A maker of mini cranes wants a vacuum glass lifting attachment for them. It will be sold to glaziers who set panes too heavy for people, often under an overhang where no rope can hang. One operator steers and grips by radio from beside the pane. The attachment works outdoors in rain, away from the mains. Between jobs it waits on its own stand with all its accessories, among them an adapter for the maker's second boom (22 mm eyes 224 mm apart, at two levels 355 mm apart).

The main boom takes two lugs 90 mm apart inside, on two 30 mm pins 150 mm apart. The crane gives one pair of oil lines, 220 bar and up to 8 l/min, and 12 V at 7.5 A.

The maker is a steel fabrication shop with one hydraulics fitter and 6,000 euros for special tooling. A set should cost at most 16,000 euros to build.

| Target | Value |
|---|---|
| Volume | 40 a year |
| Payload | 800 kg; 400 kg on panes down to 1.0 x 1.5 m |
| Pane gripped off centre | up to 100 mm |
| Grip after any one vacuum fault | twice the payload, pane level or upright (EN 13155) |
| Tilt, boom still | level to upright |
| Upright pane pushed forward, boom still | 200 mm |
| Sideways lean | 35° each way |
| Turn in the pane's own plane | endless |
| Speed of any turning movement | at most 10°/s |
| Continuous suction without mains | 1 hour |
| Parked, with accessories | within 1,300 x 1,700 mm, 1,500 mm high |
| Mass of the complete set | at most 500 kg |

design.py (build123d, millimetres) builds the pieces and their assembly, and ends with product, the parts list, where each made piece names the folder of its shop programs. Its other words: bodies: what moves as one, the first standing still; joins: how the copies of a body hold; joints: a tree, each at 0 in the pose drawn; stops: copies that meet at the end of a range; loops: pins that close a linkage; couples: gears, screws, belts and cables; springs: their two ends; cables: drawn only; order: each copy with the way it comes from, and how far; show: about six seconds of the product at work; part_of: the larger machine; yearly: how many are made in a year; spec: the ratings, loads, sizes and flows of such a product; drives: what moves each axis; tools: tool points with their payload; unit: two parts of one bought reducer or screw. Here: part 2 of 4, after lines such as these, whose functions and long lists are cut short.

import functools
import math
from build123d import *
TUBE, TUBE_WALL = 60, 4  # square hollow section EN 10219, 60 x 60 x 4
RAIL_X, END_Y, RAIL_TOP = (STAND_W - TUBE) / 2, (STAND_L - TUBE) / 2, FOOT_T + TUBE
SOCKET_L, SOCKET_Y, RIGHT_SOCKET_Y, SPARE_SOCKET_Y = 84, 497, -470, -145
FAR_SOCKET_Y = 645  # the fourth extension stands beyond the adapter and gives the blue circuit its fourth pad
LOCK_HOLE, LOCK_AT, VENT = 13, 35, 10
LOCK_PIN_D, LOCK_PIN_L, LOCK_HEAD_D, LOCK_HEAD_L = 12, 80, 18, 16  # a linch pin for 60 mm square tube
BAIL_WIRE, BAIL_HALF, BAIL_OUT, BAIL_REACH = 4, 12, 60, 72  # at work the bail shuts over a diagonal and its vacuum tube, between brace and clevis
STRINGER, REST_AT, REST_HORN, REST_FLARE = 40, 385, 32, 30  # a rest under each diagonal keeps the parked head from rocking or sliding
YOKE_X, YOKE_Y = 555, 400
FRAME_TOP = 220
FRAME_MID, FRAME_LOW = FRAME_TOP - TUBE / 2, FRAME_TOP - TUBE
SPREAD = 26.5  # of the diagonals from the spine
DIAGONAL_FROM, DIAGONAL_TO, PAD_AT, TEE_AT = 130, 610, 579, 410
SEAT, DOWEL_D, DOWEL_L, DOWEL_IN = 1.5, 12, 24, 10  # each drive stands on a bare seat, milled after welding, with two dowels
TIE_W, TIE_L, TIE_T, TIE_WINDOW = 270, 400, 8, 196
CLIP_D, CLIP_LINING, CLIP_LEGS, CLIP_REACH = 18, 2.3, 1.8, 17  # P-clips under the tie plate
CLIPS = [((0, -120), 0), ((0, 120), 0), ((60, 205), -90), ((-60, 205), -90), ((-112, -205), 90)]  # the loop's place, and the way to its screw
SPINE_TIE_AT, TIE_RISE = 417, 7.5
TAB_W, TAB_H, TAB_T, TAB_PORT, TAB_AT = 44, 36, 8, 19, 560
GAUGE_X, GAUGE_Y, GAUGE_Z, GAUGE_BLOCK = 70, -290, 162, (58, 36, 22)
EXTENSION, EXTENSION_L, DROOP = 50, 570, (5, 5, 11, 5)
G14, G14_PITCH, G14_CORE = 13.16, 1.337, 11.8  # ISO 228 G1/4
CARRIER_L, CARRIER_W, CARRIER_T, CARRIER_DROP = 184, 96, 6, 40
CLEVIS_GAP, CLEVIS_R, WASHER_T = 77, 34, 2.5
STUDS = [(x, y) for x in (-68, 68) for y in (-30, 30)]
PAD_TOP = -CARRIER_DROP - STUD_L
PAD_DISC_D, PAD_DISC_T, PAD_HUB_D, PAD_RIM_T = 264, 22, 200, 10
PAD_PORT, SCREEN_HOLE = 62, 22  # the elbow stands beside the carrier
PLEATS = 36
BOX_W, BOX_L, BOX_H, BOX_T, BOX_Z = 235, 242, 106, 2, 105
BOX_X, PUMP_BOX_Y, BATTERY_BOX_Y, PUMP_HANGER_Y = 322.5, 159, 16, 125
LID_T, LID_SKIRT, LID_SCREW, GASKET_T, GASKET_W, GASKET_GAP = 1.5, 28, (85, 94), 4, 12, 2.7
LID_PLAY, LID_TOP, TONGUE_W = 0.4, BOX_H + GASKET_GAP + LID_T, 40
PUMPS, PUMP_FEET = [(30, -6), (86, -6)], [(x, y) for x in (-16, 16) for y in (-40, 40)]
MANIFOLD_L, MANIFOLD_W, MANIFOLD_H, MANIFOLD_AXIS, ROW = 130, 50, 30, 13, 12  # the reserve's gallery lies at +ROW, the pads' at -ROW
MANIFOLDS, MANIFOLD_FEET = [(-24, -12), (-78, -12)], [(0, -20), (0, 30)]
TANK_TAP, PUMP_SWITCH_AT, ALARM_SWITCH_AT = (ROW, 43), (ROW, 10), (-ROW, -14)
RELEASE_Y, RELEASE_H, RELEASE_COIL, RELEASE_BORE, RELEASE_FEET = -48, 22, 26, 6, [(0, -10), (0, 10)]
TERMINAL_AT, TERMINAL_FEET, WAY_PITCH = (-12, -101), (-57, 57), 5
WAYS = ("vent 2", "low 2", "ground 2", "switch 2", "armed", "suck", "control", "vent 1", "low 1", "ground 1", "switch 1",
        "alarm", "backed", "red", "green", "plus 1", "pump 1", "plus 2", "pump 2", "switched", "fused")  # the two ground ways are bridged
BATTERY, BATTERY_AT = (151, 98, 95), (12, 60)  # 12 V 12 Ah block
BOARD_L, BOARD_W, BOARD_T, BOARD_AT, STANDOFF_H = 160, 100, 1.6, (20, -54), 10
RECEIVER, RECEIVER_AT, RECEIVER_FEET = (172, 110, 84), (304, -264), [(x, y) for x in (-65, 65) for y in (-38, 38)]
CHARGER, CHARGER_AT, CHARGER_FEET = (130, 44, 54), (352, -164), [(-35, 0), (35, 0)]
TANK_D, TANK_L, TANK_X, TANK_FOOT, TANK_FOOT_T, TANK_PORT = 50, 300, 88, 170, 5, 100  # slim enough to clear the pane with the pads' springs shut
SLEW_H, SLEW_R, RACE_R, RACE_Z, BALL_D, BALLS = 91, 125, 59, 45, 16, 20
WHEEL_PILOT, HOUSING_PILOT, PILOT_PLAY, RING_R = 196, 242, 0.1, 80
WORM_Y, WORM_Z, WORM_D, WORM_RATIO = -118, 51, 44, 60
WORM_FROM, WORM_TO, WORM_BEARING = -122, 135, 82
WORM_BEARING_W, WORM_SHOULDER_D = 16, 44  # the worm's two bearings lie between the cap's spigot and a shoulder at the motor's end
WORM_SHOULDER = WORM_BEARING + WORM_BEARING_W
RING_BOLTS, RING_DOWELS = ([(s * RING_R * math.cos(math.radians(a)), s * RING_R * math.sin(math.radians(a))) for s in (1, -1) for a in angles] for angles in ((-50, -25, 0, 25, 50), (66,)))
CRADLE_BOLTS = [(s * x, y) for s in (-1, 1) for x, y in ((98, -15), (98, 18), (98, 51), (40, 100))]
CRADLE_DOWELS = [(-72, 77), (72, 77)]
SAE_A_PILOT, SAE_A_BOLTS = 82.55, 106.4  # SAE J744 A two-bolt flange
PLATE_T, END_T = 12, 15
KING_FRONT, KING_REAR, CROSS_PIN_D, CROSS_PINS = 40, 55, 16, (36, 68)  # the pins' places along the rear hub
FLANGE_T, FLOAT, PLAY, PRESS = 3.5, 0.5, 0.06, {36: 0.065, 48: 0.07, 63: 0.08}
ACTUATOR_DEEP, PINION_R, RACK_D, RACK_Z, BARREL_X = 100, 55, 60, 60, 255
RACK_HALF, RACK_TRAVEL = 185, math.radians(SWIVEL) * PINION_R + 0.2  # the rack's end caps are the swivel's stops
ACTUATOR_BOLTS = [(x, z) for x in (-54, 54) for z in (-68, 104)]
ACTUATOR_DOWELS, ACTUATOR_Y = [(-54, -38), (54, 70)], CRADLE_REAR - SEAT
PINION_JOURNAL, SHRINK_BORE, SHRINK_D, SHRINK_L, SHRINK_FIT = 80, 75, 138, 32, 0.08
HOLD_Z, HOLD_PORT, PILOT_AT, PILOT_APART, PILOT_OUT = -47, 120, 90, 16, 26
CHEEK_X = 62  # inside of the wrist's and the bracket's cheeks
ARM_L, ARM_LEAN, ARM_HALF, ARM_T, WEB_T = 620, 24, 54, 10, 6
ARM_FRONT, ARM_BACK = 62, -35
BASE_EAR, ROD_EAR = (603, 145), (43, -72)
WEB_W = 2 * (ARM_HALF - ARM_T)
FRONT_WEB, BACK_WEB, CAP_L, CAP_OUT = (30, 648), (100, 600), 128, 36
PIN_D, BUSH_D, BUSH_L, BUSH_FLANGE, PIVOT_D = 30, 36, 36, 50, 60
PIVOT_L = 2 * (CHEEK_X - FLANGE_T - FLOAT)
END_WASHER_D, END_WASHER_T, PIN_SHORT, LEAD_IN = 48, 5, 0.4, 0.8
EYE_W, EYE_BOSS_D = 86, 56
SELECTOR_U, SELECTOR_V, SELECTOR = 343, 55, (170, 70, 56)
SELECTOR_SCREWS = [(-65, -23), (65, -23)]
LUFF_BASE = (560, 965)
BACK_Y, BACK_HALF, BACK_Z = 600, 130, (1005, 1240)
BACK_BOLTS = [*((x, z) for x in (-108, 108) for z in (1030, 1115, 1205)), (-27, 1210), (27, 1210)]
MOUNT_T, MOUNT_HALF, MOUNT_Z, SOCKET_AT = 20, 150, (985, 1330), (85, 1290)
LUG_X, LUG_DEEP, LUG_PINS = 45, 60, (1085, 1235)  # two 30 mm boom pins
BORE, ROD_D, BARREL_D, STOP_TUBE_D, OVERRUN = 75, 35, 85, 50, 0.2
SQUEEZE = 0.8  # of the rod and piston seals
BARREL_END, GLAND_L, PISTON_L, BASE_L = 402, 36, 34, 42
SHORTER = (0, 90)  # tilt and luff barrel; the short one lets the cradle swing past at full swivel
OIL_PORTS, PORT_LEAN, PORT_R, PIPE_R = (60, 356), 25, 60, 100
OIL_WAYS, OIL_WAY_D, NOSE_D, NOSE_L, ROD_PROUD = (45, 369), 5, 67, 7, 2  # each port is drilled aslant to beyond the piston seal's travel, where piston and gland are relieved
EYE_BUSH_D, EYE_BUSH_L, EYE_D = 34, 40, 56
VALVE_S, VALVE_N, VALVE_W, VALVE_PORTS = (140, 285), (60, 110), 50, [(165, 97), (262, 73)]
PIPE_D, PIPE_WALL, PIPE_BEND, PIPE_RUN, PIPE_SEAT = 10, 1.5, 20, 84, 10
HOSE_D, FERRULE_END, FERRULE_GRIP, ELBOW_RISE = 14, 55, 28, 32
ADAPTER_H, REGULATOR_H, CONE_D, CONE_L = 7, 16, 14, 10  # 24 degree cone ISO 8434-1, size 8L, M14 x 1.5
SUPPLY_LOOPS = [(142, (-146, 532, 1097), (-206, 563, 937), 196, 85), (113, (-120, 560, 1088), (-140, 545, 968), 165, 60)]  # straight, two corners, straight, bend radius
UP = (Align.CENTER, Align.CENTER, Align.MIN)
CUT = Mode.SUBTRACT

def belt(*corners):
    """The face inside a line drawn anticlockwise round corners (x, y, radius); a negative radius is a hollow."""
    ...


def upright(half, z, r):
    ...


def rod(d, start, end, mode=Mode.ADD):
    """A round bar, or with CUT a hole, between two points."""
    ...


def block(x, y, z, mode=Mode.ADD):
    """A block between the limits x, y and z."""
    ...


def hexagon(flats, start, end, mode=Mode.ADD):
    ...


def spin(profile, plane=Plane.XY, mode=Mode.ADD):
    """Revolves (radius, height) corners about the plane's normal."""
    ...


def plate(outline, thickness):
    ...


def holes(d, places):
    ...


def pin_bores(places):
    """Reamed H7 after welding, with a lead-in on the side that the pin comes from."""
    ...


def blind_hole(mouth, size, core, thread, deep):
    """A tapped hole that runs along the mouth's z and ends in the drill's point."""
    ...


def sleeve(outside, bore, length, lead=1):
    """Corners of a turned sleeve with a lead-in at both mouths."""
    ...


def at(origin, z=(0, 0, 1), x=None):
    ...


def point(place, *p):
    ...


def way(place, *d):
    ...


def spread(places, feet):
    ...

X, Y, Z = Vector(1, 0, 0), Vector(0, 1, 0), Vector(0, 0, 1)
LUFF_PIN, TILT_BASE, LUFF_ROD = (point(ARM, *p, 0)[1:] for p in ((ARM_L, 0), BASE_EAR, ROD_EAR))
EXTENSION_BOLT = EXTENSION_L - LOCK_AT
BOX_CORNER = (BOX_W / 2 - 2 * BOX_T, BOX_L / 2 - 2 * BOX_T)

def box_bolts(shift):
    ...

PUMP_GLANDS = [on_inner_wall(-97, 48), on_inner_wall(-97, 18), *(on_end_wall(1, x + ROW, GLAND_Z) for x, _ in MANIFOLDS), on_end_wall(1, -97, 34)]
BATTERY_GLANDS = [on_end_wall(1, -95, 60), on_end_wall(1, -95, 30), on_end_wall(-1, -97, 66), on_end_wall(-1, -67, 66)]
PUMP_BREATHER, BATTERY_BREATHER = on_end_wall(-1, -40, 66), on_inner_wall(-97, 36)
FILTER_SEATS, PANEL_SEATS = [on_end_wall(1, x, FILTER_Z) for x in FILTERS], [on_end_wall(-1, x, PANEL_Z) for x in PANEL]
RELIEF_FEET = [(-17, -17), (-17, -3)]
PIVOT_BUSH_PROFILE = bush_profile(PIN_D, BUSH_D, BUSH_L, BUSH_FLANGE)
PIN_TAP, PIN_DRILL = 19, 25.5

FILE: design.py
# ---------------------------------------------------------------- arm and head bracket

SELECTOR_HOLES = spread([(SELECTOR_U, SELECTOR_V)], SELECTOR_SCREWS)


def make_arm_side():
    with BuildPart() as side:
        plate(belt((0, 0, 46), (*ROD_EAR, 36), (150, ARM_BACK - 40, -40), (535, ARM_BACK - 40, -40), (ARM_L, 0, 48), (*BASE_EAR, 42), (505, ARM_FRONT + 40, -40), (20, ARM_FRONT - 20, 20)), ARM_T)
        holes(PIVOT_D + 0.4, [(0, 0), (ARM_L, 0)])
        pin_bores([BASE_EAR, ROD_EAR])
        holes(8, SELECTOR_HOLES)  # M8
    return side.part


def web(length):
    with BuildPart() as strip:
        block((0, length), (-WEB_W / 2, WEB_W / 2), (0, WEB_T))
    return strip.part


def make_front_web():
    return web(FRONT_WEB[1] - FRONT_WEB[0])


def make_back_web():
    return web(BACK_WEB[1] - BACK_WEB[0])


def make_arm_cap():
    return web(CAP_L)


PIVOT_PROFILE = sleeve(PIVOT_D, BUSH_D, PIVOT_L)


def make_pivot_tube():
    with BuildPart() as tube:
        spin(PIVOT_PROFILE)
        rod(6, (0, 0, PIVOT_L / 2), (PIVOT_D, 0, PIVOT_L / 2), CUT)  # M6 for the grease nipple
    return tube.part


def make_pivot_bush():
    with BuildPart() as bush:
        spin(PIVOT_BUSH_PROFILE)
    return bush.part


LONG_PIN_L, SHORT_PIN_L = 2 * (CHEEK_X + PLATE_T) - PIN_SHORT, 2 * ARM_HALF - PIN_SHORT


def pin(length):
    r = (PIN_D - PLAY) / 2
    with BuildPart() as bar:  # of quenched and tempered bar
        spin([(0, 0), (r - 1, 0), (r, 1), (r, length - 1), (r - 1, length), (0, length)])
        for mouth in (Pos(0, 0, 0), at((0, 0, length), -Z)):
            blind_hole(mouth, 10, 8.5, PIN_TAP, PIN_DRILL)
    return bar.part


def make_long_pin():
    return pin(LONG_PIN_L)


def make_short_pin():
    return pin(SHORT_PIN_L)


END_WASHER_PROFILE = sleeve(END_WASHER_D, 10.5, END_WASHER_T, 0.5)


def make_end_washer():
    with BuildPart() as washer:
        spin(END_WASHER_PROFILE)
    return washer.part


def make_bracket_cheek():
    with BuildPart() as cheek:
        plate(belt((*LUFF_BASE, BACK_Y - LUFF_BASE[0]), (BACK_Y, BACK_Z[1] - 12), (525, 1196, 32), (*LUFF_PIN, 56), (488, 1015, -35)), PLATE_T)
        pin_bores([LUFF_PIN, LUFF_BASE])
    return cheek.part


def make_bracket_plate():
    with BuildPart() as back:
        plate(upright(BACK_HALF, BACK_Z, 20), END_T)
        holes(13.5, BACK_BOLTS)
    return back.part


def make_boom_plate():
    with BuildPart() as mount:
        plate(upright(MOUNT_HALF, MOUNT_Z, 20), MOUNT_T)
        with BuildSketch(), Locations((0, 1110)):  # lightening window
            RectangleRounded(70, 130, 25)
        extrude(amount=MOUNT_T, mode=CUT)
        holes(12, BACK_BOLTS)  # M12
        holes(16, [SOCKET_AT])  # M16 x 1.5
    return mount.part


def make_boom_lug():
    y = BACK_Y + END_T + MOUNT_T
    with BuildPart() as lug:
        plate(belt((y, LUG_PINS[0] - 60), (y + LUG_DEEP, LUG_PINS[0], 40), (y + LUG_DEEP, LUG_PINS[1], 40), (y, LUG_PINS[1] + 60)), END_T)
        holes(PIN_D + 0.5, [(y + LUG_DEEP, z) for z in LUG_PINS])
    return lug.part


PIPE_RISE = PIPE_R - PORT_R + PIPE_SEAT
TILT_PIPE_RUN, LUFF_PIPE_RUN = (PIPE_RUN - shorter / 2 for shorter in SHORTER)


def oil_pipe(run):
    with BuildPart() as pipe:  # precision tube EN 10305-4, 10 x 1.5
        with BuildLine(Plane.XZ):
            FilletPolyline((0, 0), (0, PIPE_RISE), (run, PIPE_RISE), radius=PIPE_BEND)
        with BuildSketch():
            Circle(PIPE_D / 2)
            Circle(PIPE_D / 2 - PIPE_WALL, mode=CUT)
        sweep()
    return pipe.part


def make_tilt_pipe():
    return oil_pipe(TILT_PIPE_RUN)


def make_luff_pipe():
    return oil_pipe(LUFF_PIPE_RUN)


# ---------------------------------------------------------------- standard parts

HEADS = {6: (10, 4), 8: (13, 5.3), 12: (18, 7.5)}


@functools.cache
def make_bolt(d, length):
    flats, high = HEADS[d]
    with BuildPart() as bolt:  # ISO 4017
        hexagon(flats, (0, 0, 0), (0, 0, high))
        spin([(0, 0), (flats, 0), (flats, high - flats * 0.29), (flats / 2, high), (0, high)], mode=Mode.INTERSECT)
        spin([(0, 0), (d / 2, 0), (d / 2, 0.6 - length), (d / 2 - 0.6, -length), (0, -length)])
    return bolt.part


@functools.cache
def make_cap_screw(d, length):
    head = {4: 7, 5: 8.5, 6: 10, 8: 13, 10: 16, 12: 18}[d] / 2
    with BuildPart() as screw:  # ISO 4762
        spin([(0, d), (head - d / 10, d), (head, d * 0.9), (head, 0), (d / 2, 0), (d / 2, 0.5 - length), (d / 2 - 0.5, -length), (0, -length)])
        hexagon(round(d * 0.8), (0, 0, d * 0.45), (0, 0, d), CUT)
    return screw.part


@functools.cache
def make_button_screw(d, length):
    head, high = {3: (2.85, 1.65), 5: (4.75, 2.75), 10: (8.75, 5.5)}[d]
    with BuildPart() as screw:  # ISO 7380
        spin([(0, high), (head * 0.42, high), (head * 0.75, high * 0.68), (head, high * 0.2), (head, 0), (d / 2, 0), (d / 2, 0.4 - length), (d / 2 - 0.4, -length), (0, -length)])
        hexagon(d * 0.6, (0, 0, high * 0.4), (0, 0, high), CUT)
    return screw.part


@functools.cache
def make_dowel(d, length):
    r, lead = d / 2, d / 10
    with BuildPart() as dowel:
        spin([(0, 0), (r - lead, 0), (r, lead), (r, length - lead), (r - lead, length), (0, length)])
    return dowel.part


@functools.cache
def make_nut(d, flats, high, collar=0):
    with BuildPart() as nut:
        hexagon(flats, (0, 0, 0), (0, 0, high))
        if collar:
            spin([(0, high), (flats * 0.47, high), (flats * 0.4, high + collar), (0, high + collar)])
        holes(d, [(0, 0)])
    return nut.part


@functools.cache
def make_ring(bore, outside, high):
    with BuildPart() as ring:
        with BuildSketch():
            Circle(outside / 2)
            Circle(bore / 2, mode=CUT)
        extrude(amount=high)
    return ring.part


def make_clinch_nut():
    with BuildPart() as nut:
        spin([(2.5, -0.9), (3.2, -0.9), (3.2, 0), (4.35, 0), (4.35, 2), (2.5, 2)])
    return nut.part


def make_grease_nipple():
    with BuildPart() as nipple:  # DIN 71412 A, M6
        spin([(0, -5.5), (3, -5.5), (3, 3), (2.45, 4.4), (2.45, 5.8), (3.25, 6.8), (3.25, 7.9), (1.6, 10.5), (0, 10.5)])
        hexagon(7, (0, 0, 0), (0, 0, 3))
    return nipple.part


def make_lock_pin():
    r, head = LOCK_PIN_D / 2, LOCK_HEAD_D / 2
    with BuildPart() as lock:
        spin([(0, -LOCK_PIN_L), (r - 1.5, -LOCK_PIN_L), (r, 3 - LOCK_PIN_L), (r, 0), (head, 0), (head, LOCK_HEAD_L - 1), (head - 1, LOCK_HEAD_L), (0, LOCK_HEAD_L)])
        rod(BAIL_WIRE + 0.2, (0, -head, LOCK_HEAD_L / 2), (0, head, LOCK_HEAD_L / 2), CUT)
    return lock.part


def make_lock_bail():
    tip, far = (LOCK_PIN_D + BAIL_WIRE) / 2, -BAIL_REACH - LOCK_HEAD_L / 2
    half = [(0, 1, 0), (0, BAIL_HALF, 0), (BAIL_OUT, BAIL_HALF, 0), (BAIL_OUT, BAIL_HALF, far), (tip, BAIL_HALF, far)]
    with BuildPart() as bail:  # folds round the tube and snaps past centre onto the pin's tip, since its ends sit in offset holes; drawn on one axis
        with BuildLine():
            FilletPolyline(*half, *((x, -y, z) for x, y, z in half[::-1]), radius=BAIL_WIRE)
        with BuildSketch(Plane(half[0], z_dir=Y)):
            Circle(BAIL_WIRE / 2)
        sweep()
    return bail.part


def make_p_clip():
    r = CLIP_D / 2 + CLIP_LINING
    with BuildPart() as clip:  # band and lining as one
        rod(2 * r, (0, -7, r), (0, 7, r))
        plate(belt((0, -6), (CLIP_REACH, 0, 6), (0, 6)), CLIP_LEGS)
        rod(CLIP_D, (0, -7, r), (0, 7, r), CUT)
        holes(5.3, [(CLIP_REACH, 0)])
    return clip.part


def make_tube_tie():
    with BuildPart() as tie:  # drawn round its tube, which runs along y
        block((-9.5, 9.5), (-9.5, 9.5), (0, 1.5))
        block((-4, 4), (-4, 4), (1.5, 3.4))
        rod(10.6, (0, -1.8, TIE_RISE), (0, 1.8, TIE_RISE))
        block((4, 9), (-3, 3), (TIE_RISE, TIE_RISE + 5))
        rod(8, (0, -4, TIE_RISE), (0, 4, TIE_RISE), CUT)
    return tie.part


def make_cable_gland():
    with BuildPart() as gland:  # M16 x 1.5
        spin([(0, -8), (8, -8), (8, 3.5), (7.6, 5.5), (10.6, 5.5), (10.6, 20), (7.6, 25), (0, 25)])
        hexagon(19, (0, 0, 0), (0, 0, 3.5))
        rod(9, (0, 0, -8), (0, 0, 25), CUT)
    return gland.part


def make_breather():
    with BuildPart() as breather:  # M16 x 1.5; the membrane lies under the cap
        spin([(0, -8), (8, -8), (8, 4), (10.5, 4), (10.5, 13), (9, 15), (0, 15)])
        hexagon(21, (0, 0, 0), (0, 0, 4))
        rod(10, (0, 0, -8), (0, 0, 6), CUT)
    return breather.part


# ---------------------------------------------------------------- bought: cylinders, x from the base pin

PORT_WAY = Vector(0, math.cos(math.radians(PORT_LEAN)), -math.sin(math.radians(PORT_LEAN)))
ALONG_X = Plane((0, 0, 0), x_dir=Y, z_dir=X)


def eye(x, reach, neck, nipple):
    """An eye for two bushes; the nipple's way ends in the gap between them."""
    rod(neck, (x, 0, 0), (x + reach, 0, 0))
    rod(EYE_D, (x, 0, -EYE_W / 2), (x, 0, EYE_W / 2))
    rod(EYE_BUSH_D, (x, 0, -EYE_W / 2), (x, 0, EYE_W / 2), CUT)
    rod(6, (x, 0, 0), eye_nipple(x, nipple).position, CUT)  # M6


def eye_nipple(x, angle):
    return Pos(x, 0, 0) * Rot(0, 0, angle) * at((EYE_D / 2, 0, 0), X)


def oil_ports(shorter):
    return OIL_PORTS[0], OIL_PORTS[1] - shorter


def make_barrel(turn, shorter, nipple):
    """turn: of the ports and the valve's pad about the barrel, from square to the pin."""
    r, end = BARREL_D / 2, BARREL_END - shorter
    with BuildPart() as barrel:
        spin([(0, 24), (r - 12, 24), (r, 36), (r, end - 8), (0, end - 8)], ALONG_X)
        eye(0, 26, 50, nipple)
        with Locations(Rot(turn, 0, 0)):
            for s, mouth in zip(oil_ports(shorter), (OIL_WAYS[0], OIL_WAYS[1] - shorter)):
                floor, inside = X * s + PORT_WAY * (PORT_R - PIPE_SEAT), X * mouth + PORT_WAY * BORE / 2
                rod(32, (s, 0, 0), X * s + PORT_WAY * (PORT_R - 4))
                hexagon(19, *((X * s + PORT_WAY * out).rotate(Axis.X, turn) for out in (PORT_R - 4, PORT_R + 8)))
                rod(PIPE_D, floor, X * s + PORT_WAY * (PORT_R + 8), CUT)
                rod(OIL_WAY_D, floor + (floor - inside) * 0.1, inside + (inside - floor) * 0.15, CUT)
        with Locations(Rot(turn, 0, 0) * Pos(-shorter / 2, 0, 0)):
            block((VALVE_S[0] + 40, VALVE_S[1] - 40), (r - 4, VALVE_N[0]), (-12, 12))
            for s in VALVE_SCREWS:  # M6
                rod(6, (s, VALVE_N[0] - 14, 0), (s, VALVE_N[0], 0), CUT)
        rod(BORE, (BASE_L, 0, 0), (end, 0, 0), CUT)
    return barrel.part


VALVE_SCREWS = (195, 230)
GLAND_FROM = BARREL_END - GLAND_L


def make_gland():
    b = ROD_D / 2 + 0.05
    with BuildPart() as gland:  # screwed in; grooves for the rod seal and the wiper
        spin([(b, GLAND_FROM), (NOSE_D / 2, GLAND_FROM), (NOSE_D / 2, GLAND_FROM + NOSE_L), (BORE / 2, GLAND_FROM + NOSE_L), (BORE / 2, BARREL_END - 8), (BARREL_D / 2 + 1, BARREL_END - 8), (BARREL_D / 2 + 1, BARREL_END - 2), (BARREL_D / 2 - 1, BARREL_END), (b, BARREL_END)], ALONG_X)
        rod(ROD_D + 10, (GLAND_FROM + 14, 0, 0), (GLAND_FROM + 22, 0, 0), CUT)
        rod(ROD_D + 8, (BARREL_END - 5, 0, 0), (BARREL_END, 0, 0), CUT)
    return gland.part


def make_rod_seal():
    r, s = ROD_D / 2, GLAND_FROM + 14.1
    with BuildPart() as seal:  # a U-cup, open toward the oil
        spin([(r - SQUEEZE, s), (r + 1, s), (r + 2.5, s + 5), (r + 4, s), (r + 5, s), (r + 5, s + 7.8), (r + 0.1, s + 7.8)], ALONG_X)
    return seal.part


def make_piston_seal():
    r, s = BORE / 2, BASE_L + 11.1
    with BuildPart() as seal:  # double acting, with a crown
        spin([(r - 6, s), (r - 3, s), (r + SQUEEZE, s + 4), (r + SQUEEZE, s + 7.8), (r - 3, s + 11.8), (r - 6, s + 11.8)], ALONG_X)
    return seal.part


def make_piston_rod(closed, opened, shorter, nipple):
    with BuildPart() as piston_rod:  # drawn closed, on its end, which stands proud of the piston; its stop tube meets the gland at the end of the stroke
        spin([(0, BASE_L), (12, BASE_L), (12, BASE_L + PISTON_L), (ROD_D / 2, BASE_L + PISTON_L), (ROD_D / 2, closed - 22), (0, closed - 22)], ALONG_X)
        rod(STOP_TUBE_D, (BASE_L + PISTON_L, 0, 0), (GLAND_FROM - shorter - (opened - closed), 0, 0))
        eye(closed, -24, ROD_D, nipple)
    return piston_rod.part


def make_piston():
    with BuildPart() as piston:
        spin([(12, BASE_L + ROD_PROUD), (NOSE_D / 2, BASE_L + ROD_PROUD), (NOSE_D / 2, BASE_L + NOSE_L), (BORE / 2 - 0.1, BASE_L + NOSE_L),
              (BORE / 2 - 0.1, BASE_L + 11), (BORE / 2 - 6, BASE_L + 11), (BORE / 2 - 6, BASE_L + 23), (BORE / 2 - 0.1, BASE_L + 23), (BORE / 2 - 0.1, BASE_L + PISTON_L), (12, BASE_L + PISTON_L)], ALONG_X)
    return piston.part


PIPE_N, PIPE_SIDE = PORT_WAY.Y * PIPE_R, PORT_WAY.Z * PIPE_R


def make_counterbalance_valve():
    with BuildPart() as valve:  # two cartridges, and two banjo elbows for the pipes
        block(VALVE_S, VALVE_N, (-VALVE_W / 2, VALVE_W / 2))
        chamfer(valve.edges(), 1.5)
        for s, out, n in ((VALVE_S[0], -1, 76), (VALVE_S[1], 1, 92)):
            hexagon(24, (s, n, 0), (s + out * 12, n, 0))
            rod(16, (s, n, 0), (s + out * 32, n, 0))
            hexagon(10, (s + out * 32, n, 0), (s + out * 40, n, 0))
        for s, out in ((OIL_PORTS[0] + PIPE_RUN, -1), (OIL_PORTS[1] - PIPE_RUN, 1)):
            rod(20, (s - out * 12, PIPE_N, -VALVE_W / 2), (s - out * 12, PIPE_N, PIPE_SIDE - 11))
            hexagon(19, (s - out * 8, PIPE_N, PIPE_SIDE), (s + out * 14, PIPE_N, PIPE_SIDE))
            rod(PIPE_D, (s, PIPE_N, PIPE_SIDE), (s + out * 14, PIPE_N, PIPE_SIDE), CUT)
        for s, n in VALVE_PORTS:
            rod(G14, (s, n, VALVE_W / 2 - 12), (s, n, VALVE_W / 2), CUT)
        for s in VALVE_SCREWS:
            rod(6.6, (s, VALVE_N[0], 0), (s, VALVE_N[1], 0), CUT)
            rod(11, (s, VALVE_N[1] - 6, 0), (s, VALVE_N[1], 0), CUT)
    return valve.part


# ---------------------------------------------------------------- bought: selector, hose ends

SELECTOR_HALF = SELECTOR[0] / 2
SUPPLY_PORTS = [at((-SELECTOR_HALF, v, 28), -X, Y) for v in (17, -17)]
MOTOR_LINES = [at((SELECTOR_HALF, v, 14), X, Z) for v in (-23, 3)]  # behind the wrist cheek's nose at full tilt
SWIVEL_LINES = [at((SELECTOR_HALF, v, 43), X, (0, lean, 1)) for v, lean in ((-17, 0.1), (17, 0.45))]
LUFF_PORTS = [at((u, -SELECTOR[1] / 2, 28), -Y, X) for u in (-45, -15)]
TILT_PORTS = [at((u, v, SELECTOR[2]), Z, (0.64, 0.77, 0)) for u, v in ((12, 16), (45, 14))]
SELECTOR_PORTS = SUPPLY_PORTS + MOTOR_LINES + LUFF_PORTS + TILT_PORTS + SWIVEL_LINES
COILS, COIL_L, COIL_Z, COIL_LEAD = (50, 0, -50), 58, 30, (-80, 61, 57)
ARMATURE_D, ARMATURE_L = 19, 80  # the coils' cap nuts screw on the tubes' ends


def make_selector_valve():
    v, top = SELECTOR[1] / 2, SELECTOR[2]
    with BuildPart() as selector:  # x runs down the arm; it lies on its mounting face
        block((-SELECTOR_HALF, SELECTOR_HALF), (-v, v), (0, top))
        chamfer(selector.edges(), 1.5)
        for port in SELECTOR_PORTS:
            rod(G14, port.position, point(port, 0, 0, -11), CUT)
        for u, n in SELECTOR_SCREWS:
            rod(9, (u, n, 0), (u, n, top), CUT)
        for u in COILS:  # armature tubes
            rod(ARMATURE_D, (u, v, COIL_Z), (u, v + ARMATURE_L, COIL_Z))
    return selector.part


def make_selector_coils():
    v, mid, r = SELECTOR[1] / 2, COIL_Z, ARMATURE_D / 2
    with BuildPart() as coils:  # three coils with their cap nuts, on one wiring rail
        for u in COILS:
            spin([(r, 0), (21, 0), (21, COIL_L - 4), (15, COIL_L), (13, COIL_L), (13, 84), (7, 98), (0, 98), (0, ARMATURE_L + 1), (r, ARMATURE_L + 1)], Plane((u, v, mid), z_dir=Y))
        block((COILS[2] - 14, COILS[0] + 14), (v + 12, v + 40), (mid + 16, mid + 36))
        rod(16, (COILS[2] - 14, v + 26, mid + 27), COIL_LEAD)
    return coils.part


@functools.cache
def make_port_adapter(high):
    with BuildPart() as adapter:  # G1/4 stud below, the cone for a swivel nut above
        rod(G14, (0, 0, -10), (0, 0, 0))
        hexagon(19, (0, 0, 0), (0, 0, high))
        rod(CONE_D, (0, 0, high), (0, 0, high + CONE_L))
        rod(6, (0, 0, -10), (0, 0, high + CONE_L), CUT)
    return adapter.part


def hose_nut():
    """The swivel nut, over its adapter's hexagon on z = 0."""
    hexagon(17, (0, 0, 1), (0, 0, 15))
    rod(CONE_D, (0, 0, 0), (0, 0, CONE_L), CUT)


def make_hose_end():
    with BuildPart() as end:
        hose_nut()
        spin([(0, 14), (6, 14), (6, 20), (9, 22), (9, FERRULE_END), (0, FERRULE_END)])
        rod(6, (0, 0, 0), (0, 0, FERRULE_END), CUT)
        rod(HOSE_D, (0, 0, FERRULE_END - FERRULE_GRIP), (0, 0, FERRULE_END), CUT)
    return end.part


def make_supply_hose(k):
    fitting, coupling = HOSE_ENDS[k], OIL_COUPLINGS[k]
    rise, *corners, fall, radius = SUPPLY_LOOPS[k]
    with BuildPart() as hose:
        with BuildLine():
            FilletPolyline(*(point(fitting, 0, 0, z) for z in (FERRULE_END - FERRULE_GRIP, rise)), *corners, *(point(coupling, 0, 0, z) for z in (-fall, FERRULE_GRIP)), radius=radius)
        with BuildSketch(Plane(fitting).offset(FERRULE_END - FERRULE_GRIP)):
            Circle(HOSE_D / 2)
            Circle(3, mode=CUT)
        sweep()
    return hose.part


def make_hose_elbow():
    with BuildPart() as end:
        with BuildLine(Plane.XZ):
            FilletPolyline((0, 12), (0, ELBOW_RISE), (24, ELBOW_RISE), radius=15)
        with BuildSketch(Plane.XY.offset(12)):
            Circle(5)
        sweep()
        hose_nut()
        spin([(0, 20), (6, 20), (9, 22), (9, FERRULE_END), (0, FERRULE_END)], Plane((0, 0, ELBOW_RISE), z_dir=X))
    return end.part


def make_oil_coupling():
    with BuildPart() as coupling:  # ISO 16028 flat face, size 10, crimped to its hose
        spin([(0, 0), (9, 0), (9, 36), (6, 38), (6, 44), (12, 44), (12, 72), (15, 74), (15, 112), (12, 114), (12, 124), (10, 126), (10, 140), (0, 140)])
        hexagon(27, (0, 0, 46), (0, 0, 62))
        rod(HOSE_D, (0, 0, 0), (0, 0, FERRULE_GRIP), CUT)
    return coupling.part


RELIEF_IN = [at((x, 25, 16), Y, X) for x in (-13, 13)]


def make_relief_valve():
    with BuildPart() as valve:  # one cartridge for each of the motor's lines
        block((-26, 26), (-25, 25), (0, 30))
        for port in RELIEF_IN:
            rod(G14, port.position, point(port, 0, 0, -11), CUT)
            hexagon(19, point(port, 0, 0, -50), point(port, 0, 0, -58))
            rod(12, point(port, 0, 0, -58), point(port, 0, 0, -72))
        for y in (-12, 12):
            hexagon(17, (26, y, 14), (40, y, 14))
        holes(6.6, RELIEF_FEET)
    return valve.part


def make_control_socket():
    with BuildPart() as socket:  # M16 x 1.5 stem; with the head's plug in it
        spin([(0, -16), (8, -16), (8, 0), (16, 0), (16, 8), (14, 8), (14, 14), (17, 14), (17, 32), (13, 34), (13, 52), (8, 62), (0, 62)])
    return socket.part


# ---------------------------------------------------------------- bought: rotary actuator, origin on the kingpin at the mounting face

RACK_Y, DOWEL_HOLE, DOWEL_DEEP = 55, DOWEL_D + 0.03, DOWEL_L - DOWEL_IN + 1
RACK_AXIS = Plane((0, RACK_Y, RACK_Z), x_dir=Y, z_dir=X)


def make_actuator_housing():
    with BuildPart() as housing:
        block((-72, 72), (0, ACTUATOR_DEEP), (-84, 120))
        fillet(housing.edges().filter_by(Axis.Y), 14)
        rod(2 * PINION_R + 4, (0, 22, 0), (0, 88, 0), CUT)
        rod(PINION_JOURNAL + 0.1, (0, 0, 0), (0, ACTUATOR_DEEP, 0), CUT)
        rod(RACK_D + 0.1, (-72, RACK_Y, RACK_Z), (72, RACK_Y, RACK_Z), CUT)
        for x, z in ACTUATOR_BOLTS:
            rod(13, (x, 0, z), (x, ACTUATOR_DEEP, z), CUT)
        for x, z in ACTUATOR_DOWELS:
            rod(DOWEL_HOLE, (x, 0, z), (x, DOWEL_DEEP, z), CUT)
        for s in (-1, 1):
            rod(16, (s * 60, RACK_Y, HOLD_Z), (s * 72, RACK_Y, HOLD_Z), CUT)
    return housing.part


def make_actuator_barrel():
    deep = RACK_HALF + RACK_TRAVEL - 72
    with BuildPart() as barrel:
        spin([(RACK_D / 2 + 0.05, 0), (35, 0), (35, BARREL_X - 74), (33, BARREL_X - 72), (0, BARREL_X - 72), (0, deep), (RACK_D / 2 + 0.05, deep)])
        hexagon(19, (0, 0, BARREL_X - 72), (0, 0, BARREL_X - 56))
    return barrel.part


def make_actuator_rack():
    with BuildPart() as rack:  # a piston at each end
        spin([(0, -RACK_HALF), (RACK_D / 2, -RACK_HALF), (RACK_D / 2, RACK_HALF), (0, RACK_HALF)], RACK_AXIS)
        block((-100, 100), (0, ACTUATOR_DEEP), (0, PINION_R + 0.5), CUT)
    return rack.part


def make_actuator_pinion():
    bore, shrunk, journal, back = KING_REAR / 2, (KING_REAR - PLAY - SHRINK_FIT) / 2, PINION_JOURNAL / 2, ACTUATOR_DEEP + 1
    with BuildPart() as pinion:  # a hollow shaft; its end is drawn as the shrink disc closes it on the kingpin
        spin([(bore + 1, 1), (journal, 1), (journal, 23), (PINION_R, 23), (PINION_R, 87), (journal, 87), (journal, back), (SHRINK_BORE / 2, back), (SHRINK_BORE / 2, back + SHRINK_L),
              (shrunk, back + SHRINK_L), (shrunk, back), (bore, back - 2), (bore, 2)], Plane((0, 0, 0), z_dir=Y))
    return pinion.part


def make_shrink_disc():
    bore = (SHRINK_BORE - SHRINK_FIT) / 2
    with BuildPart() as disc:  # its screws draw the outer ring up the inner ring's taper
        spin([(bore, 0), (SHRINK_D / 2 - 2, 0), (SHRINK_D / 2, 2), (SHRINK_D / 2, 22), (60, 22), (60, SHRINK_L - 1), (bore, SHRINK_L - 1)])
        with BuildSketch(Plane.XY.offset(SHRINK_L - 1)), PolarLocations(50, 10):
            RegularPolygon(8, 6, major_radius=False)
        extrude(amount=6.4)
    return disc.part


PILOT_UNIONS = [at((s * PILOT_APART / 2, -PILOT_OUT, PILOT_AT), -Y) for s in (1, -1)]  # a tapping of its own inlet, and its pilot


def make_holding_valve():
    with BuildPart() as valve:  # M16 x 1.5 stud on z = 0; the hose port faces +x
        spin([(0, -11), (8, -11), (8, 0), (19, 0), (19, BARREL_X - 75), (16, BARREL_X - 72), (0, BARREL_X - 72)])
        hexagon(19, (0, 0, BARREL_X - 72), (0, 0, BARREL_X - 56))
        rod(24, (0, 0, HOLD_PORT), (22, 0, HOLD_PORT))
        rod(G14, (11, 0, HOLD_PORT), (22, 0, HOLD_PORT), CUT)
        for union in PILOT_UNIONS:
            hexagon(12, point(union, 0, 0, -16), union.position)
    return valve.part


# ---------------------------------------------------------------- bought: slewing drive, origin on the centre disc

WORM_AXIS = Plane((0, WORM_Y, WORM_Z), x_dir=Y, z_dir=X)
CAP_BOLTS = [(33 * math.cos(math.radians(a)), 33 * math.sin(math.radians(a))) for a in range(45, 360, 90)]
WHEEL_R = -WORM_Y - WORM_D / 2 - 1


def raceway():
    with Locations((0, 0, RACE_Z)):
        Torus(RACE_R, BALL_D / 2 + 0.05, mode=CUT)


def make_slew_housing():
    with BuildPart() as housing:
        spin([(0, 8), (SLEW_R - 10, 8), (SLEW_R - 10, 26), (SLEW_R, 32), (SLEW_R, SLEW_H - 4), (HOUSING_PILOT / 2, SLEW_H), (HOUSING_PILOT / 2, SLEW_H + SEAT), (0, SLEW_H + SEAT)])
        spin([(0, WORM_FROM), (39, WORM_FROM), (39, 66), (45, 72), (45, WORM_TO), (0, WORM_TO)], WORM_AXIS)
        extrude(WORM_AXIS.offset(WORM_TO - 16) * belt((SAE_A_BOLTS / 2, 0, 13), (0, 3, 45), (-SAE_A_BOLTS / 2, 0, 13), (0, -3, 45)), amount=16, dir=X)
        spin([(0, 8), (106, 8), (106, 70), (0, 70)], mode=CUT)
        spin([(0, WORM_FROM), (26, WORM_FROM), (26, WORM_SHOULDER), (WORM_SHOULDER_D / 2, WORM_SHOULDER), (WORM_SHOULDER_D / 2, WORM_TO - 7), (SAE_A_PILOT / 2, WORM_TO - 7), (SAE_A_PILOT / 2, WORM_TO), (0, WORM_TO)], WORM_AXIS, CUT)
        for x, y in CRADLE_BOLTS:  # M12
            rod(12, (x, y, SLEW_H - 19), (x, y, SLEW_H + SEAT), CUT)
        for x, y in CRADLE_DOWELS:
            rod(DOWEL_HOLE, (x, y, SLEW_H + SEAT - DOWEL_DEEP), (x, y, SLEW_H + SEAT), CUT)
        for a, b in CAP_BOLTS:  # M6
            rod(6, WORM_AXIS.from_local_coords((a, b, WORM_FROM)), WORM_AXIS.from_local_coords((a, b, WORM_FROM + 14)), CUT)
        for s in (-1, 1):  # M12
            rod(12, (WORM_TO - 16, WORM_Y + s * SAE_A_BOLTS / 2, WORM_Z), (WORM_TO, WORM_Y + s * SAE_A_BOLTS / 2, WORM_Z), CUT)
    return housing.part


def make_slew_inner_ring():
    with BuildPart() as ring:
        spin([(30, 24), (RACE_R - 2, 24), (RACE_R - 2, 70), (30, 70)])
        raceway()
    return ring.part


def make_slew_wheel():
    with BuildPart() as wheel:  # outer race and worm wheel in one
        spin([(RACE_R + 2, -SEAT), (WHEEL_PILOT / 2 - 0.5, -SEAT), (WHEEL_PILOT / 2, 0.5 - SEAT), (WHEEL_PILOT / 2, 22), (WHEEL_R, 26), (WHEEL_R, 67), (RACE_R + 2, 67)])
        raceway()
        for x, y in RING_BOLTS:  # M12
            rod(12, (x, y, -SEAT), (x, y, 24), CUT)
        for x, y in RING_DOWELS:
            rod(DOWEL_HOLE, (x, y, -SEAT), (x, y, DOWEL_DEEP - SEAT), CUT)
    return wheel.part


def make_slew_balls():
    with BuildPart() as row:
        spin([(RACE_R - 1, RACE_Z - 10), (RACE_R + 1, RACE_Z - 10), (RACE_R + 1, RACE_Z + 10), (RACE_R - 1, RACE_Z + 10)])  # the cage
        with Locations((0, 0, RACE_Z)), PolarLocations(RACE_R, BALLS, 9):
            Sphere(BALL_D / 2)
    return row.part


def make_slew_worm():
    with BuildPart() as worm:
        spin([(0, -WORM_BEARING - 17), (12.5, -WORM_BEARING - 17), (12.5, -WORM_BEARING), (16, -WORM_BEARING), (16, -40), (WORM_D / 2, -36), (WORM_D / 2, 36), (16, 40), (16, WORM_BEARING),
              (12.5, WORM_BEARING), (12.5, WORM_TO - 8), (0, WORM_TO - 8)], WORM_AXIS)
        with Locations(WORM_AXIS):
            block((-7, 7), (-7, 7), (WORM_TO - 36, WORM_TO - 8), CUT)  # the splined socket
    return worm.part


def make_slew_cap():
    with BuildPart() as cap:
        spin([(0, WORM_FROM - 12), (22, WORM_FROM - 12), (24, WORM_FROM - 9), (41, WORM_FROM - 9), (43, WORM_FROM - 7), (43, WORM_FROM), (26, WORM_FROM), (26, -WORM_SHOULDER), (WORM_SHOULDER_D / 2, -WORM_SHOULDER),
              (WORM_SHOULDER_D / 2, WORM_FROM), (0, WORM_FROM)], WORM_AXIS)
        hexagon(17, *(WORM_AXIS.from_local_coords((0, 0, WORM_FROM - out)) for out in (12, 18)))  # the filling plug
        for a, b in CAP_BOLTS:
            rod(6.6, WORM_AXIS.from_local_coords((a, b, WORM_FROM - 12)), WORM_AXIS.from_local_coords((a, b, WORM_FROM)), CUT)
    return cap.part


MOTOR_PORTS = (WORM_TO + 58, WORM_TO + 92)


def make_motor_case():
    with BuildPart() as motor:
        spin([(0, WORM_TO - 6), (SAE_A_PILOT / 2 - 0.05, WORM_TO - 6), (SAE_A_PILOT / 2 - 0.05, WORM_TO), (38, WORM_TO), (38, WORM_TO + 34), (44, WORM_TO + 40), (44, WORM_TO + 104), (38, WORM_TO + 112), (0, WORM_TO + 112)], WORM_AXIS)
        extrude(WORM_AXIS.offset(WORM_TO) * belt((SAE_A_BOLTS / 2, 0, 13), (0, 3, 45), (-SAE_A_BOLTS / 2, 0, 13), (0, -3, 45)), amount=14, dir=X)
        block((WORM_TO + 42, WORM_TO + 106), (WORM_Y - 28, WORM_Y + 28), (WORM_Z, WORM_Z + 52))
        for x in MOTOR_PORTS:  # banjo unions for the two lines
            rod(26, (x, WORM_Y, WORM_Z + 52), (x, WORM_Y, WORM_Z + 76))
            hexagon(19, (x, WORM_Y, WORM_Z + 76), (x, WORM_Y, WORM_Z + 84))
            hexagon(17, (x, WORM_Y + 8, WORM_Z + 64), (x, WORM_Y + 36, WORM_Z + 64))
        rod(25.1, WORM_AXIS.from_local_coords((0, 0, WORM_TO - 6)), WORM_AXIS.from_local_coords((0, 0, WORM_TO + 71)), CUT)
        rod(60.1, WORM_AXIS.from_local_coords((0, 0, WORM_TO + 70)), WORM_AXIS.from_local_coords((0, 0, WORM_TO + 90)), CUT)
        for s in (-1, 1):
            rod(13.5, (WORM_TO, WORM_Y + s * SAE_A_BOLTS / 2, WORM_Z), (WORM_TO + 14, WORM_Y + s * SAE_A_BOLTS / 2, WORM_Z), CUT)
    return motor.part


def make_motor_shaft():
    with BuildPart() as shaft:  # with its gear rotor
        spin([(0, WORM_TO - 7), (12.5, WORM_TO - 7), (12.5, WORM_TO + 70.1), (30, WORM_TO + 70.1), (30, WORM_TO + 89.9), (0, WORM_TO + 89.9)], WORM_AXIS)
        with Locations(WORM_AXIS):
            block((-7, 7), (-7, 7), (WORM_TO - 34, WORM_TO - 7))
    return shaft.part

# ---------------------------------------------------------------- bought: vacuum and electrics

def make_pad_cover():
    def gathers(r, z, out, up, twist):
        turns = [2 * math.pi * k / (3 * PLEATS) for k in range(3 * PLEATS)]
        folds = [(0.35, 0.5, -0.85)[k % 3] * (1 + 0.3 * math.sin(k * 0.7)) for k in range(3 * PLEATS)]
        return Wire([Edge.make_spline([((r + out * f) * math.cos(a + twist), (r + out * f) * math.sin(a + twist), z + up * f) for a, f in zip(turns, folds)], periodic=True)])

    rows = [(152, -23, 0, 0, 0), (156, -12, 0.6, 0, 0), (155, 6, 3, 0, 0.01), (146, 22, 4, 3, 0.03), (126, 29, 1, 5, 0.06), (106, 29, 0, 2.4, 0.08), (94, 30, 0, 0, 0.09)]
    with BuildPart() as cover:  # cloth, gathered by an elastic hem over the pad's back
        add(Solid.make_loft([gathers(*row) for row in rows]))
        spin([(0, -21), (150.2, -21), (151, -10), (148, 4), (138, 14), (120, 19), (104, 22), (88, 22.1), (88, 40), (0, 40)], mode=CUT)
    return cover.part


AIR_RISE, AIR_OUT, CROSS_RISE, TEE_OUT = 13, 22, 20, 42


def make_air_elbow():
    with BuildPart() as elbow:  # push-in, swivelling
        rod(G14, (0, 0, -8), (0, 0, 0))
        hexagon(16, (0, 0, 0), (0, 0, 5))
        rod(13, (0, 0, 5), (0, 0, AIR_RISE + 7))
        rod(13.4, (0, 0, AIR_RISE), (AIR_OUT, 0, AIR_RISE))
        rod(6, (0, 0, -8), (0, 0, AIR_RISE + 3), CUT)
        rod(8, (0, 0, AIR_RISE), (AIR_OUT, 0, AIR_RISE), CUT)
    return elbow.part


def make_air_cross():
    with BuildPart() as cross:  # push-in, four outlets
        rod(G14, (0, 0, -8), (0, 0, 0))
        hexagon(17, (0, 0, 0), (0, 0, 6))
        rod(16, (0, 0, 6), (0, 0, CROSS_RISE + 9))
        for d, mode in ((13.4, Mode.ADD), (8, CUT)):
            rod(d, (-AIR_OUT, 0, CROSS_RISE), (AIR_OUT, 0, CROSS_RISE), mode)
            rod(d - 0.2, (0, -AIR_OUT, CROSS_RISE), (0, AIR_OUT, CROSS_RISE), mode)
        rod(6, (0, 0, -8), (0, 0, CROSS_RISE), CUT)
    return cross.part


def make_air_plug():
    with BuildPart() as plug:
        spin([(4, 0), (7, 0), (7, 20), (5, 20), (5, 28), (6, 29), (5, 36), (3, 36), (3, 12), (4, 12)])
    return plug.part


def make_pad_screen():
    with BuildPart() as screen:  # screwed into the port from below; its head stays 5 mm short of the ribs' faces
        rod(G14, (0, 0, -8), (0, 0, 0))
        hexagon(16, (0, 0, 0), (0, 0, 4))
        spin([(0, 4), (7, 4), (5, 7), (0, 7)])
        rod(8, (0, 0, -8), (0, 0, 4), CUT)
    return screen.part


def make_air_tee():
    with BuildPart() as tee:  # push-in, on an M6 stud
        rod(6, (0, 0, -4), (0, 0, 0))
        hexagon(12, (0, 0, 0), (0, 0, TEE_OUT - 20))
        rod(14, (0, 0, TEE_OUT - 20), (0, 0, TEE_OUT + 20))
        rod(13.6, (-20, 0, TEE_OUT), (20, 0, TEE_OUT))
        rod(8, (-20, 0, TEE_OUT), (20, 0, TEE_OUT), CUT)
        rod(7.8, (0, 0, TEE_OUT), (0, 0, TEE_OUT + 20), CUT)
    return tee.part


def make_air_coupling():
    with BuildPart() as coupling:  # shuts when the plug is drawn; the tube enters through its stud
        spin([(4, -16), (6, -16), (6, -9), (G14 / 2, -9), (G14 / 2, 0), (9, 0), (9, 18), (12, 19), (12, 40), (9, 42), (9, 48), (6, 48), (6, 30), (4, 30)])
        hexagon(20, (0, 0, 0), (0, 0, 10))
        rod(8, (0, 0, 0), (0, 0, 10), CUT)
    return coupling.part


def make_gauge():
    with BuildPart() as gauge:
        spin([(0, -11), (G14 / 2, -11), (G14 / 2, 0), (8, 0), (8, 8), (22, 8), (24.5, 11), (24.5, 35.5), (22, 35.5), (22, 31), (0, 31)])
    return gauge.part


def make_gauge_dial():
    with BuildPart() as dial:
        rod(44, (0, 0, 31), (0, 0, 32))
        with Locations((0, 0, 32)):
            with PolarLocations(18, 11, -45, 270, endpoint=True):
                Box(4, 0.8, 0.8, mode=CUT)
            with Locations(Rot(0, 0, -45) * Pos(6, 0, 0)):
                Box(20, 1.4, 1, align=UP)
    return dial.part


def make_vacuum_pump():
    with BuildPart() as pump:  # motor toward -y, diaphragm head with its suction port at +y
        block((-22, 22), (-48, 48), (0, 10))
        rod(46, (0, -62, 32), (0, 16, 32))
        block((-25, 25), (12, 62), (8, 70))
        rod(48, (0, 37, 70), (0, 37, 84))
        rod(11, (0, 62, 58), (0, 72, 58))
        for x, y in PUMP_FEET:  # M4
            rod(4, (x, y, 0), (x, y, 8), CUT)
    return pump.part


def make_check_valve():
    with BuildPart() as valve:
        spin([(3, -9), (G14 / 2, -9), (G14 / 2, 0), (7, 0), (7, 26), (3, 26)])
        hexagon(17, (0, 0, 0), (0, 0, 14))
        rod(6, (0, 0, 0), (0, 0, 14), CUT)
    return valve.part


def make_vacuum_switch():
    with BuildPart() as switch:
        spin([(0, -9), (G14 / 2, -9), (G14 / 2, 0), (9, 0), (9, 8), (13, 10), (13, 36), (7, 42), (0, 42)])
        hexagon(21, (0, 0, 0), (0, 0, 8))
    return switch.part


RELEASE_COILS = [(-13, 0), (13, 0)]  # release and suck


def make_release_valve():
    with BuildPart() as valve:  # drawn set to suck, the reserve open to the pads
        block((-23, 23), (-15, 15), (0, RELEASE_H))
        for x, y in RELEASE_COILS:
            rod(20, (x, y, RELEASE_H), (x, y, RELEASE_H + RELEASE_COIL))
        for x in (-ROW, ROW):
            rod(RELEASE_BORE, (x, 0, 0), (x, 0, 14), CUT)
        rod(RELEASE_BORE + 1, (-ROW - 4, 0, 10), (ROW + 4, 0, 10), CUT)
        holes(4.5, RELEASE_FEET)
    return valve.part


def make_vacuum_filter():
    with BuildPart() as water_trap:  # its G1/4 stud passes through the box's wall; a push-in socket for 8 mm tube at each end
        spin([(0, -14), (G14 / 2, -14), (G14 / 2, 0), (10, 0), (10, 40), (20, 44), (20, 74), (18, 74), (18, 132), (12, 138), (7, 138), (7, 150), (0, 150)])
        hexagon(22, (0, 0, 0), (0, 0, 12))
        spin([(0, -14), (4, -14), (4, 2), (3, 2), (3, 134), (4, 134), (4, 150), (0, 150)], mode=CUT)
    return water_trap.part


TANK_DROP = TANK_D / 2 + 2


def make_reserve_tank():
    r, end = TANK_D / 2, TANK_L / 2
    axis = Plane((0, 0, -TANK_DROP), z_dir=Y)
    with BuildPart() as tank:  # hangs by its two feet from z = 0
        spin([(0, -end), (r - 10, -end), (r, 10 - end), (r, end - 10), (r - 10, end), (0, end)], axis)
        for s in (-1, 1):
            block((-12, 12), sorted((s * (end - 30), s * (TANK_FOOT + 10))), (-TANK_FOOT_T, 0))
            rod(6.6, (0, s * TANK_FOOT, -TANK_FOOT_T), (0, s * TANK_FOOT, 0), CUT)
        rod(14, (0, -TANK_PORT, -TANK_DROP), (-r - 14, -TANK_PORT, -TANK_DROP))
        spin([(0, 2 - end), (r - 11, 2 - end), (r - 2, 11 - end), (r - 2, end - 11), (r - 11, end - 2), (0, end - 2)], axis, CUT)
        rod(8, (0, -TANK_PORT, -TANK_DROP), (-r - 14, -TANK_PORT, -TANK_DROP), CUT)  # push-in socket
    return tank.part


def make_battery():
    long, wide, high = BATTERY
    with BuildPart() as battery:
        Box(long, wide, high, align=UP)
        fillet(battery.edges().filter_by(Axis.Z), 4)
        for y in (-30, 30):  # 6.3 mm tabs
            block((10 - long / 2, 22 - long / 2), (y - 3.2, y + 3.2), (high, high + 5))
    return battery.part


def housing(size, feet):
    Box(*size, align=UP)
    for x, y in feet:  # M5
        rod(5, (x, y, 0), (x, y, 10), CUT)


AERIAL_AT = (56, 26)


def make_receiver():
    long, wide, high = RECEIVER
    with BuildPart() as receiver:
        housing(RECEIVER, RECEIVER_FEET)
        fillet(receiver.edges().filter_by(Axis.Z).filter_by(lambda e: e.length > 20), 8)
        chamfer(receiver.faces().sort_by(Axis.Z)[-1].edges(), 3)
        with BuildSketch(Plane.XY.offset(high - 11)):  # the lid's seam
            Rectangle(long, wide)
            RectangleRounded(long - 2, wide - 2, 7, mode=CUT)
        extrude(amount=1, mode=CUT)
        block((14 - long / 2, long / 2 - 10), (10 - wide / 2, wide / 2 - 10), (high - 1, high), CUT)  # the face's recess
        for k in range(4):  # status lamps
            rod(13 if k == 0 else 8, (-40 + 18 * k, 30, high - 1), (-40 + 18 * k, 30, high + 1))
        block((-long / 2 - 20, -long / 2), (-2, 38), (36, 70))  # the plug
        rod(12, (*AERIAL_AT, high - 9), (*AERIAL_AT, high), CUT)  # M12 x 1
    return receiver.part


def make_aerial():
    with BuildPart() as aerial:
        spin([(0, -7), (6, -7), (6, 0), (15, 0), (15, 6), (9, 10), (8, 34), (5, 38), (0, 38)])
    return aerial.part


def make_charger():
    with BuildPart() as charger:  # the 12 V lead leaves at the left; at the right is the capped mains inlet
        housing(CHARGER, CHARGER_FEET)
        fillet(charger.edges().filter_by(Axis.X), 5)
        for s in (-1, 1):
            rod(16, (s * CHARGER[0] / 2, 0, 34), (s * (CHARGER[0] / 2 + 14), 0, 34))
    return charger.part


def make_sounder():
    with BuildPart() as sounder:
        with BuildSketch():
            SlotOverall(74, 20, rotation=90)
        extrude(amount=3)
        rod(44, (0, 0, 0), (0, 0, 30))
        rod(8, (0, 0, 26), (0, 0, 30), CUT)
        holes(5.5, [(0, -30), (0, 30)])
    return sounder.part


def make_terminal_strip():
    with BuildPart() as strip:
        block((TERMINAL_FEET[0] - 5, TERMINAL_FEET[1] + 5), (-10, 10), (0, 22))
        with Locations((0, 0, 18)), GridLocations(WAY_PITCH, 1, len(WAYS), 1):
            Cylinder(1.8, 4, align=UP, mode=CUT)
        for x in TERMINAL_FEET:  # M4
            rod(4, (x, 0, 0), (x, 0, 9), CUT)
    return strip.part


def panel_body():
    spin([(0, -30), (10, -30), (10, -14), (11, -14), (11, 0), (14.5, 0), (14.5, 5), (0, 5)])


def make_signal_lamp():
    with BuildPart() as lamp:
        panel_body()
        spin([(0, 5), (13, 5), (12, 13), (7, 16), (0, 16)])
    return lamp.part


def make_main_switch():
    with BuildPart() as switch:
        panel_body()
        rod(20, (0, 0, 5), (0, 0, 16))
        block((-4, 4), (-15, 15), (16, 32))
    return switch.part


# ---------------------------------------------------------------- places

def under(outer, inner):
    return [a * b for a in outer for b in inner]


def on_floor(places, z=0.0, up=Z):
    return [at((x, y, z), up) for x, y in places]


SIDES = (-1, 1)
SIN, COS = math.sin(math.radians(SPREAD)), math.cos(math.radians(SPREAD))
QUARTERS = [(1, -1), (-1, -1), (-1, 1), (1, 1)]  # near right, near left, far left, far right
DIAGONALS = [at((0, 0, FRAME_MID), (sx * SIN, sy * COS, 0), (-sx * COS, sy * SIN, 0)) for sx, sy in QUARTERS]  # z outward, x toward the spine
POSTS = [(-RAIL_X, -SOCKET_Y), (-RAIL_X, SOCKET_Y), (RAIL_X, RIGHT_SOCKET_Y), (RAIL_X, FAR_SOCKET_Y)]
FACING = (-X, -X, X, Y)  # the parked pads face away from the head, so that it lifts off freely; the fourth faces the stand's far end, clear of the adapter
SOCKETS = [*POSTS, (-RAIL_X, SPARE_SOCKET_Y)]
LOCK_PINS = [at((x, y + math.copysign(TUBE / 2, y), RAIL_TOP + LOCK_AT), Y * y, X * (x if (x, y) in POSTS else -x)) for x, y in SOCKETS]  # each from the nearer end of the stand; the spare's bail lies inward
BAILS = under(LOCK_PINS, [Pos(0, 0, LOCK_HEAD_L / 2)])
RESTS = [at((*point(d, 0, 0, REST_AT)[:2], 0), Vector(way(d, 1, 0, 0)).cross(Z), way(d, 1, 0, 0)) * Pos(0, 0, -PLATE_T / 2) for d in DIAGONALS]
PADS = [at(point(d, 0, 0, PAD_AT), Z, Z.cross(Vector(way(d)))) for d in DIAGONALS]
PADS += [at((x, y, RAIL_TOP + EXTENSION_BOLT), -out, Z.cross(out)) * Rot(nod, 0, 0) for (x, y), out, nod in zip(POSTS, FACING, DROOP)]
CLEVIS_OUT = CLEVIS_GAP / 2 + CARRIER_T
PAD_FACES = [pad * Pos(0, 0, PAD_TOP - PAD_DISC_T) * Rot(0, 0, 180 if k == 4 else 0) for k, pad in enumerate(PADS)]  # the first extension's port is uppermost
PAD_ELBOWS = [face * at((0, PAD_PORT, PAD_DISC_T), Z, d) for face, d in zip(PAD_FACES, (-X, X, -X, X, (1, 1, 0), Y, -X, Y))]
PAD_STUDS = under(PADS, on_floor(STUDS, PAD_TOP))
PAD_BOSSES, PAD_WASHERS = (under(PADS[:4], [at((s * out, 0, 0), X * s) for s in SIDES]) for out in (TUBE / 2, CLEVIS_OUT))
TABS = [at(Vector(d) * r + Z * FRAME_TOP, d, Z.cross(Vector(d))) for d, r in (*((way(d), TAB_AT) for d in DIAGONALS), (-Y, TAB_AT + 10), (Y, TAB_AT + 10))]
AIR_COUPLINGS = under(TABS, [Pos(0, TAB_PORT, TAB_T)])
TEES = under(DIAGONALS, [at((TUBE / 2, 0, TEE_AT), X, Z)])
GAUGE_BLOCKS = [at((s * GAUGE_X, GAUGE_Y, GAUGE_Z), Z, X * s) for s in (1, -1)]
GAUGES = [Pos(s * GAUGE_X, GAUGE_Y, GAUGE_Z + GAUGE_BLOCK[2]) for s in (1, -1)]
CROSSES = [at((s * GAUGE_X, GAUGE_Y, GAUGE_Z), -Z, (1, 1, 0)) for s in (1, -1)]
TANKS = [Pos(x, 0, FRAME_LOW - TIE_T) for x in (-TANK_X, TANK_X)]
P_CLIPS = [Pos(*loop, FRAME_LOW - TIE_T) * Rot(0, 0, turn) * Rot(180, 0, 0) for loop, turn in CLIPS]
TUBE_TIES = [at(Vector(d) * r + Z * FRAME_TOP, Z, Vector(d).cross(Z)) for d, r in (*((way(d), TEE_AT) for d in DIAGONALS), (-Y, SPINE_TIE_AT), (Y, SPINE_TIE_AT))]
YOKE = Pos(YOKE_X, YOKE_Y, RAIL_TOP)

PUMP_BOX, BATTERY_BOX = at((-BOX_X, PUMP_BOX_Y, BOX_Z), Z, -X), Pos(BOX_X, BATTERY_BOX_Y, BOX_Z)
BOXES = [PUMP_BOX, BATTERY_BOX]
BOX_BOLTS = [box * at((BOX_T - BOX_W / 2, y, z), X) for box, shift in zip(BOXES, (PUMP_BOX_Y - PUMP_HANGER_Y, 0)) for y, z in box_bolts(shift)]
CLINCH_NUTS = under(BOXES, [at((LID_SCREW[0], s * (BOX_L / 2 - BOX_T), LID_SCREW[1]), Y * -s) for s in SIDES])
LID_SCREWS = under(BOXES, [at((LID_SCREW[0], s * (BOX_L / 2 + LID_PLAY + LID_T), LID_SCREW[1]), Y * s) for s in SIDES])
PUMP_PLACES, MANIFOLD_PLACES = ([PUMP_BOX * Pos(x, y, BOX_T) for x, y in places] for places in (PUMPS, MANIFOLDS))
CORNER_SEALS = under(BOXES, [Pos(sx * BOX_CORNER[0], sy * BOX_CORNER[1], 0) * Rot(0, 0, a) for (sx, sy), a in zip(QUARTERS, (270, 180, 90, 0))])
CHECK_VALVES = under(MANIFOLD_PLACES, [at((ROW, MANIFOLD_L / 2, MANIFOLD_AXIS), Y)])
SWITCHES, ALARM_SWITCHES, RELEASES = (under(MANIFOLD_PLACES, [Pos(x, y, MANIFOLD_H)]) for x, y in (PUMP_SWITCH_AT, ALARM_SWITCH_AT, (0, RELEASE_Y)))
MANIFOLD_ELBOWS = under(MANIFOLD_PLACES, [at((*TANK_TAP, MANIFOLD_H), Z, Y), at((-ROW, MANIFOLD_L / 2, MANIFOLD_AXIS), Y, Z)])  # to the reserve, to the pads
FILTER_PLACES, PANEL_PLACES = under([PUMP_BOX], FILTER_SEATS), under([PUMP_BOX], PANEL_SEATS)
GLANDS = under([PUMP_BOX], PUMP_GLANDS) + under([BATTERY_BOX], BATTERY_GLANDS)
BREATHERS = [PUMP_BOX * PUMP_BREATHER, BATTERY_BOX * BATTERY_BREATHER]
BEHIND_WALL = [at((0, 0, -BOX_T), -Z)]
BOARD = BATTERY_BOX * Pos(*BOARD_AT, STANDOFF_H)
BATTERY_PLACE = BATTERY_BOX * Pos(*BATTERY_AT, BOX_T)
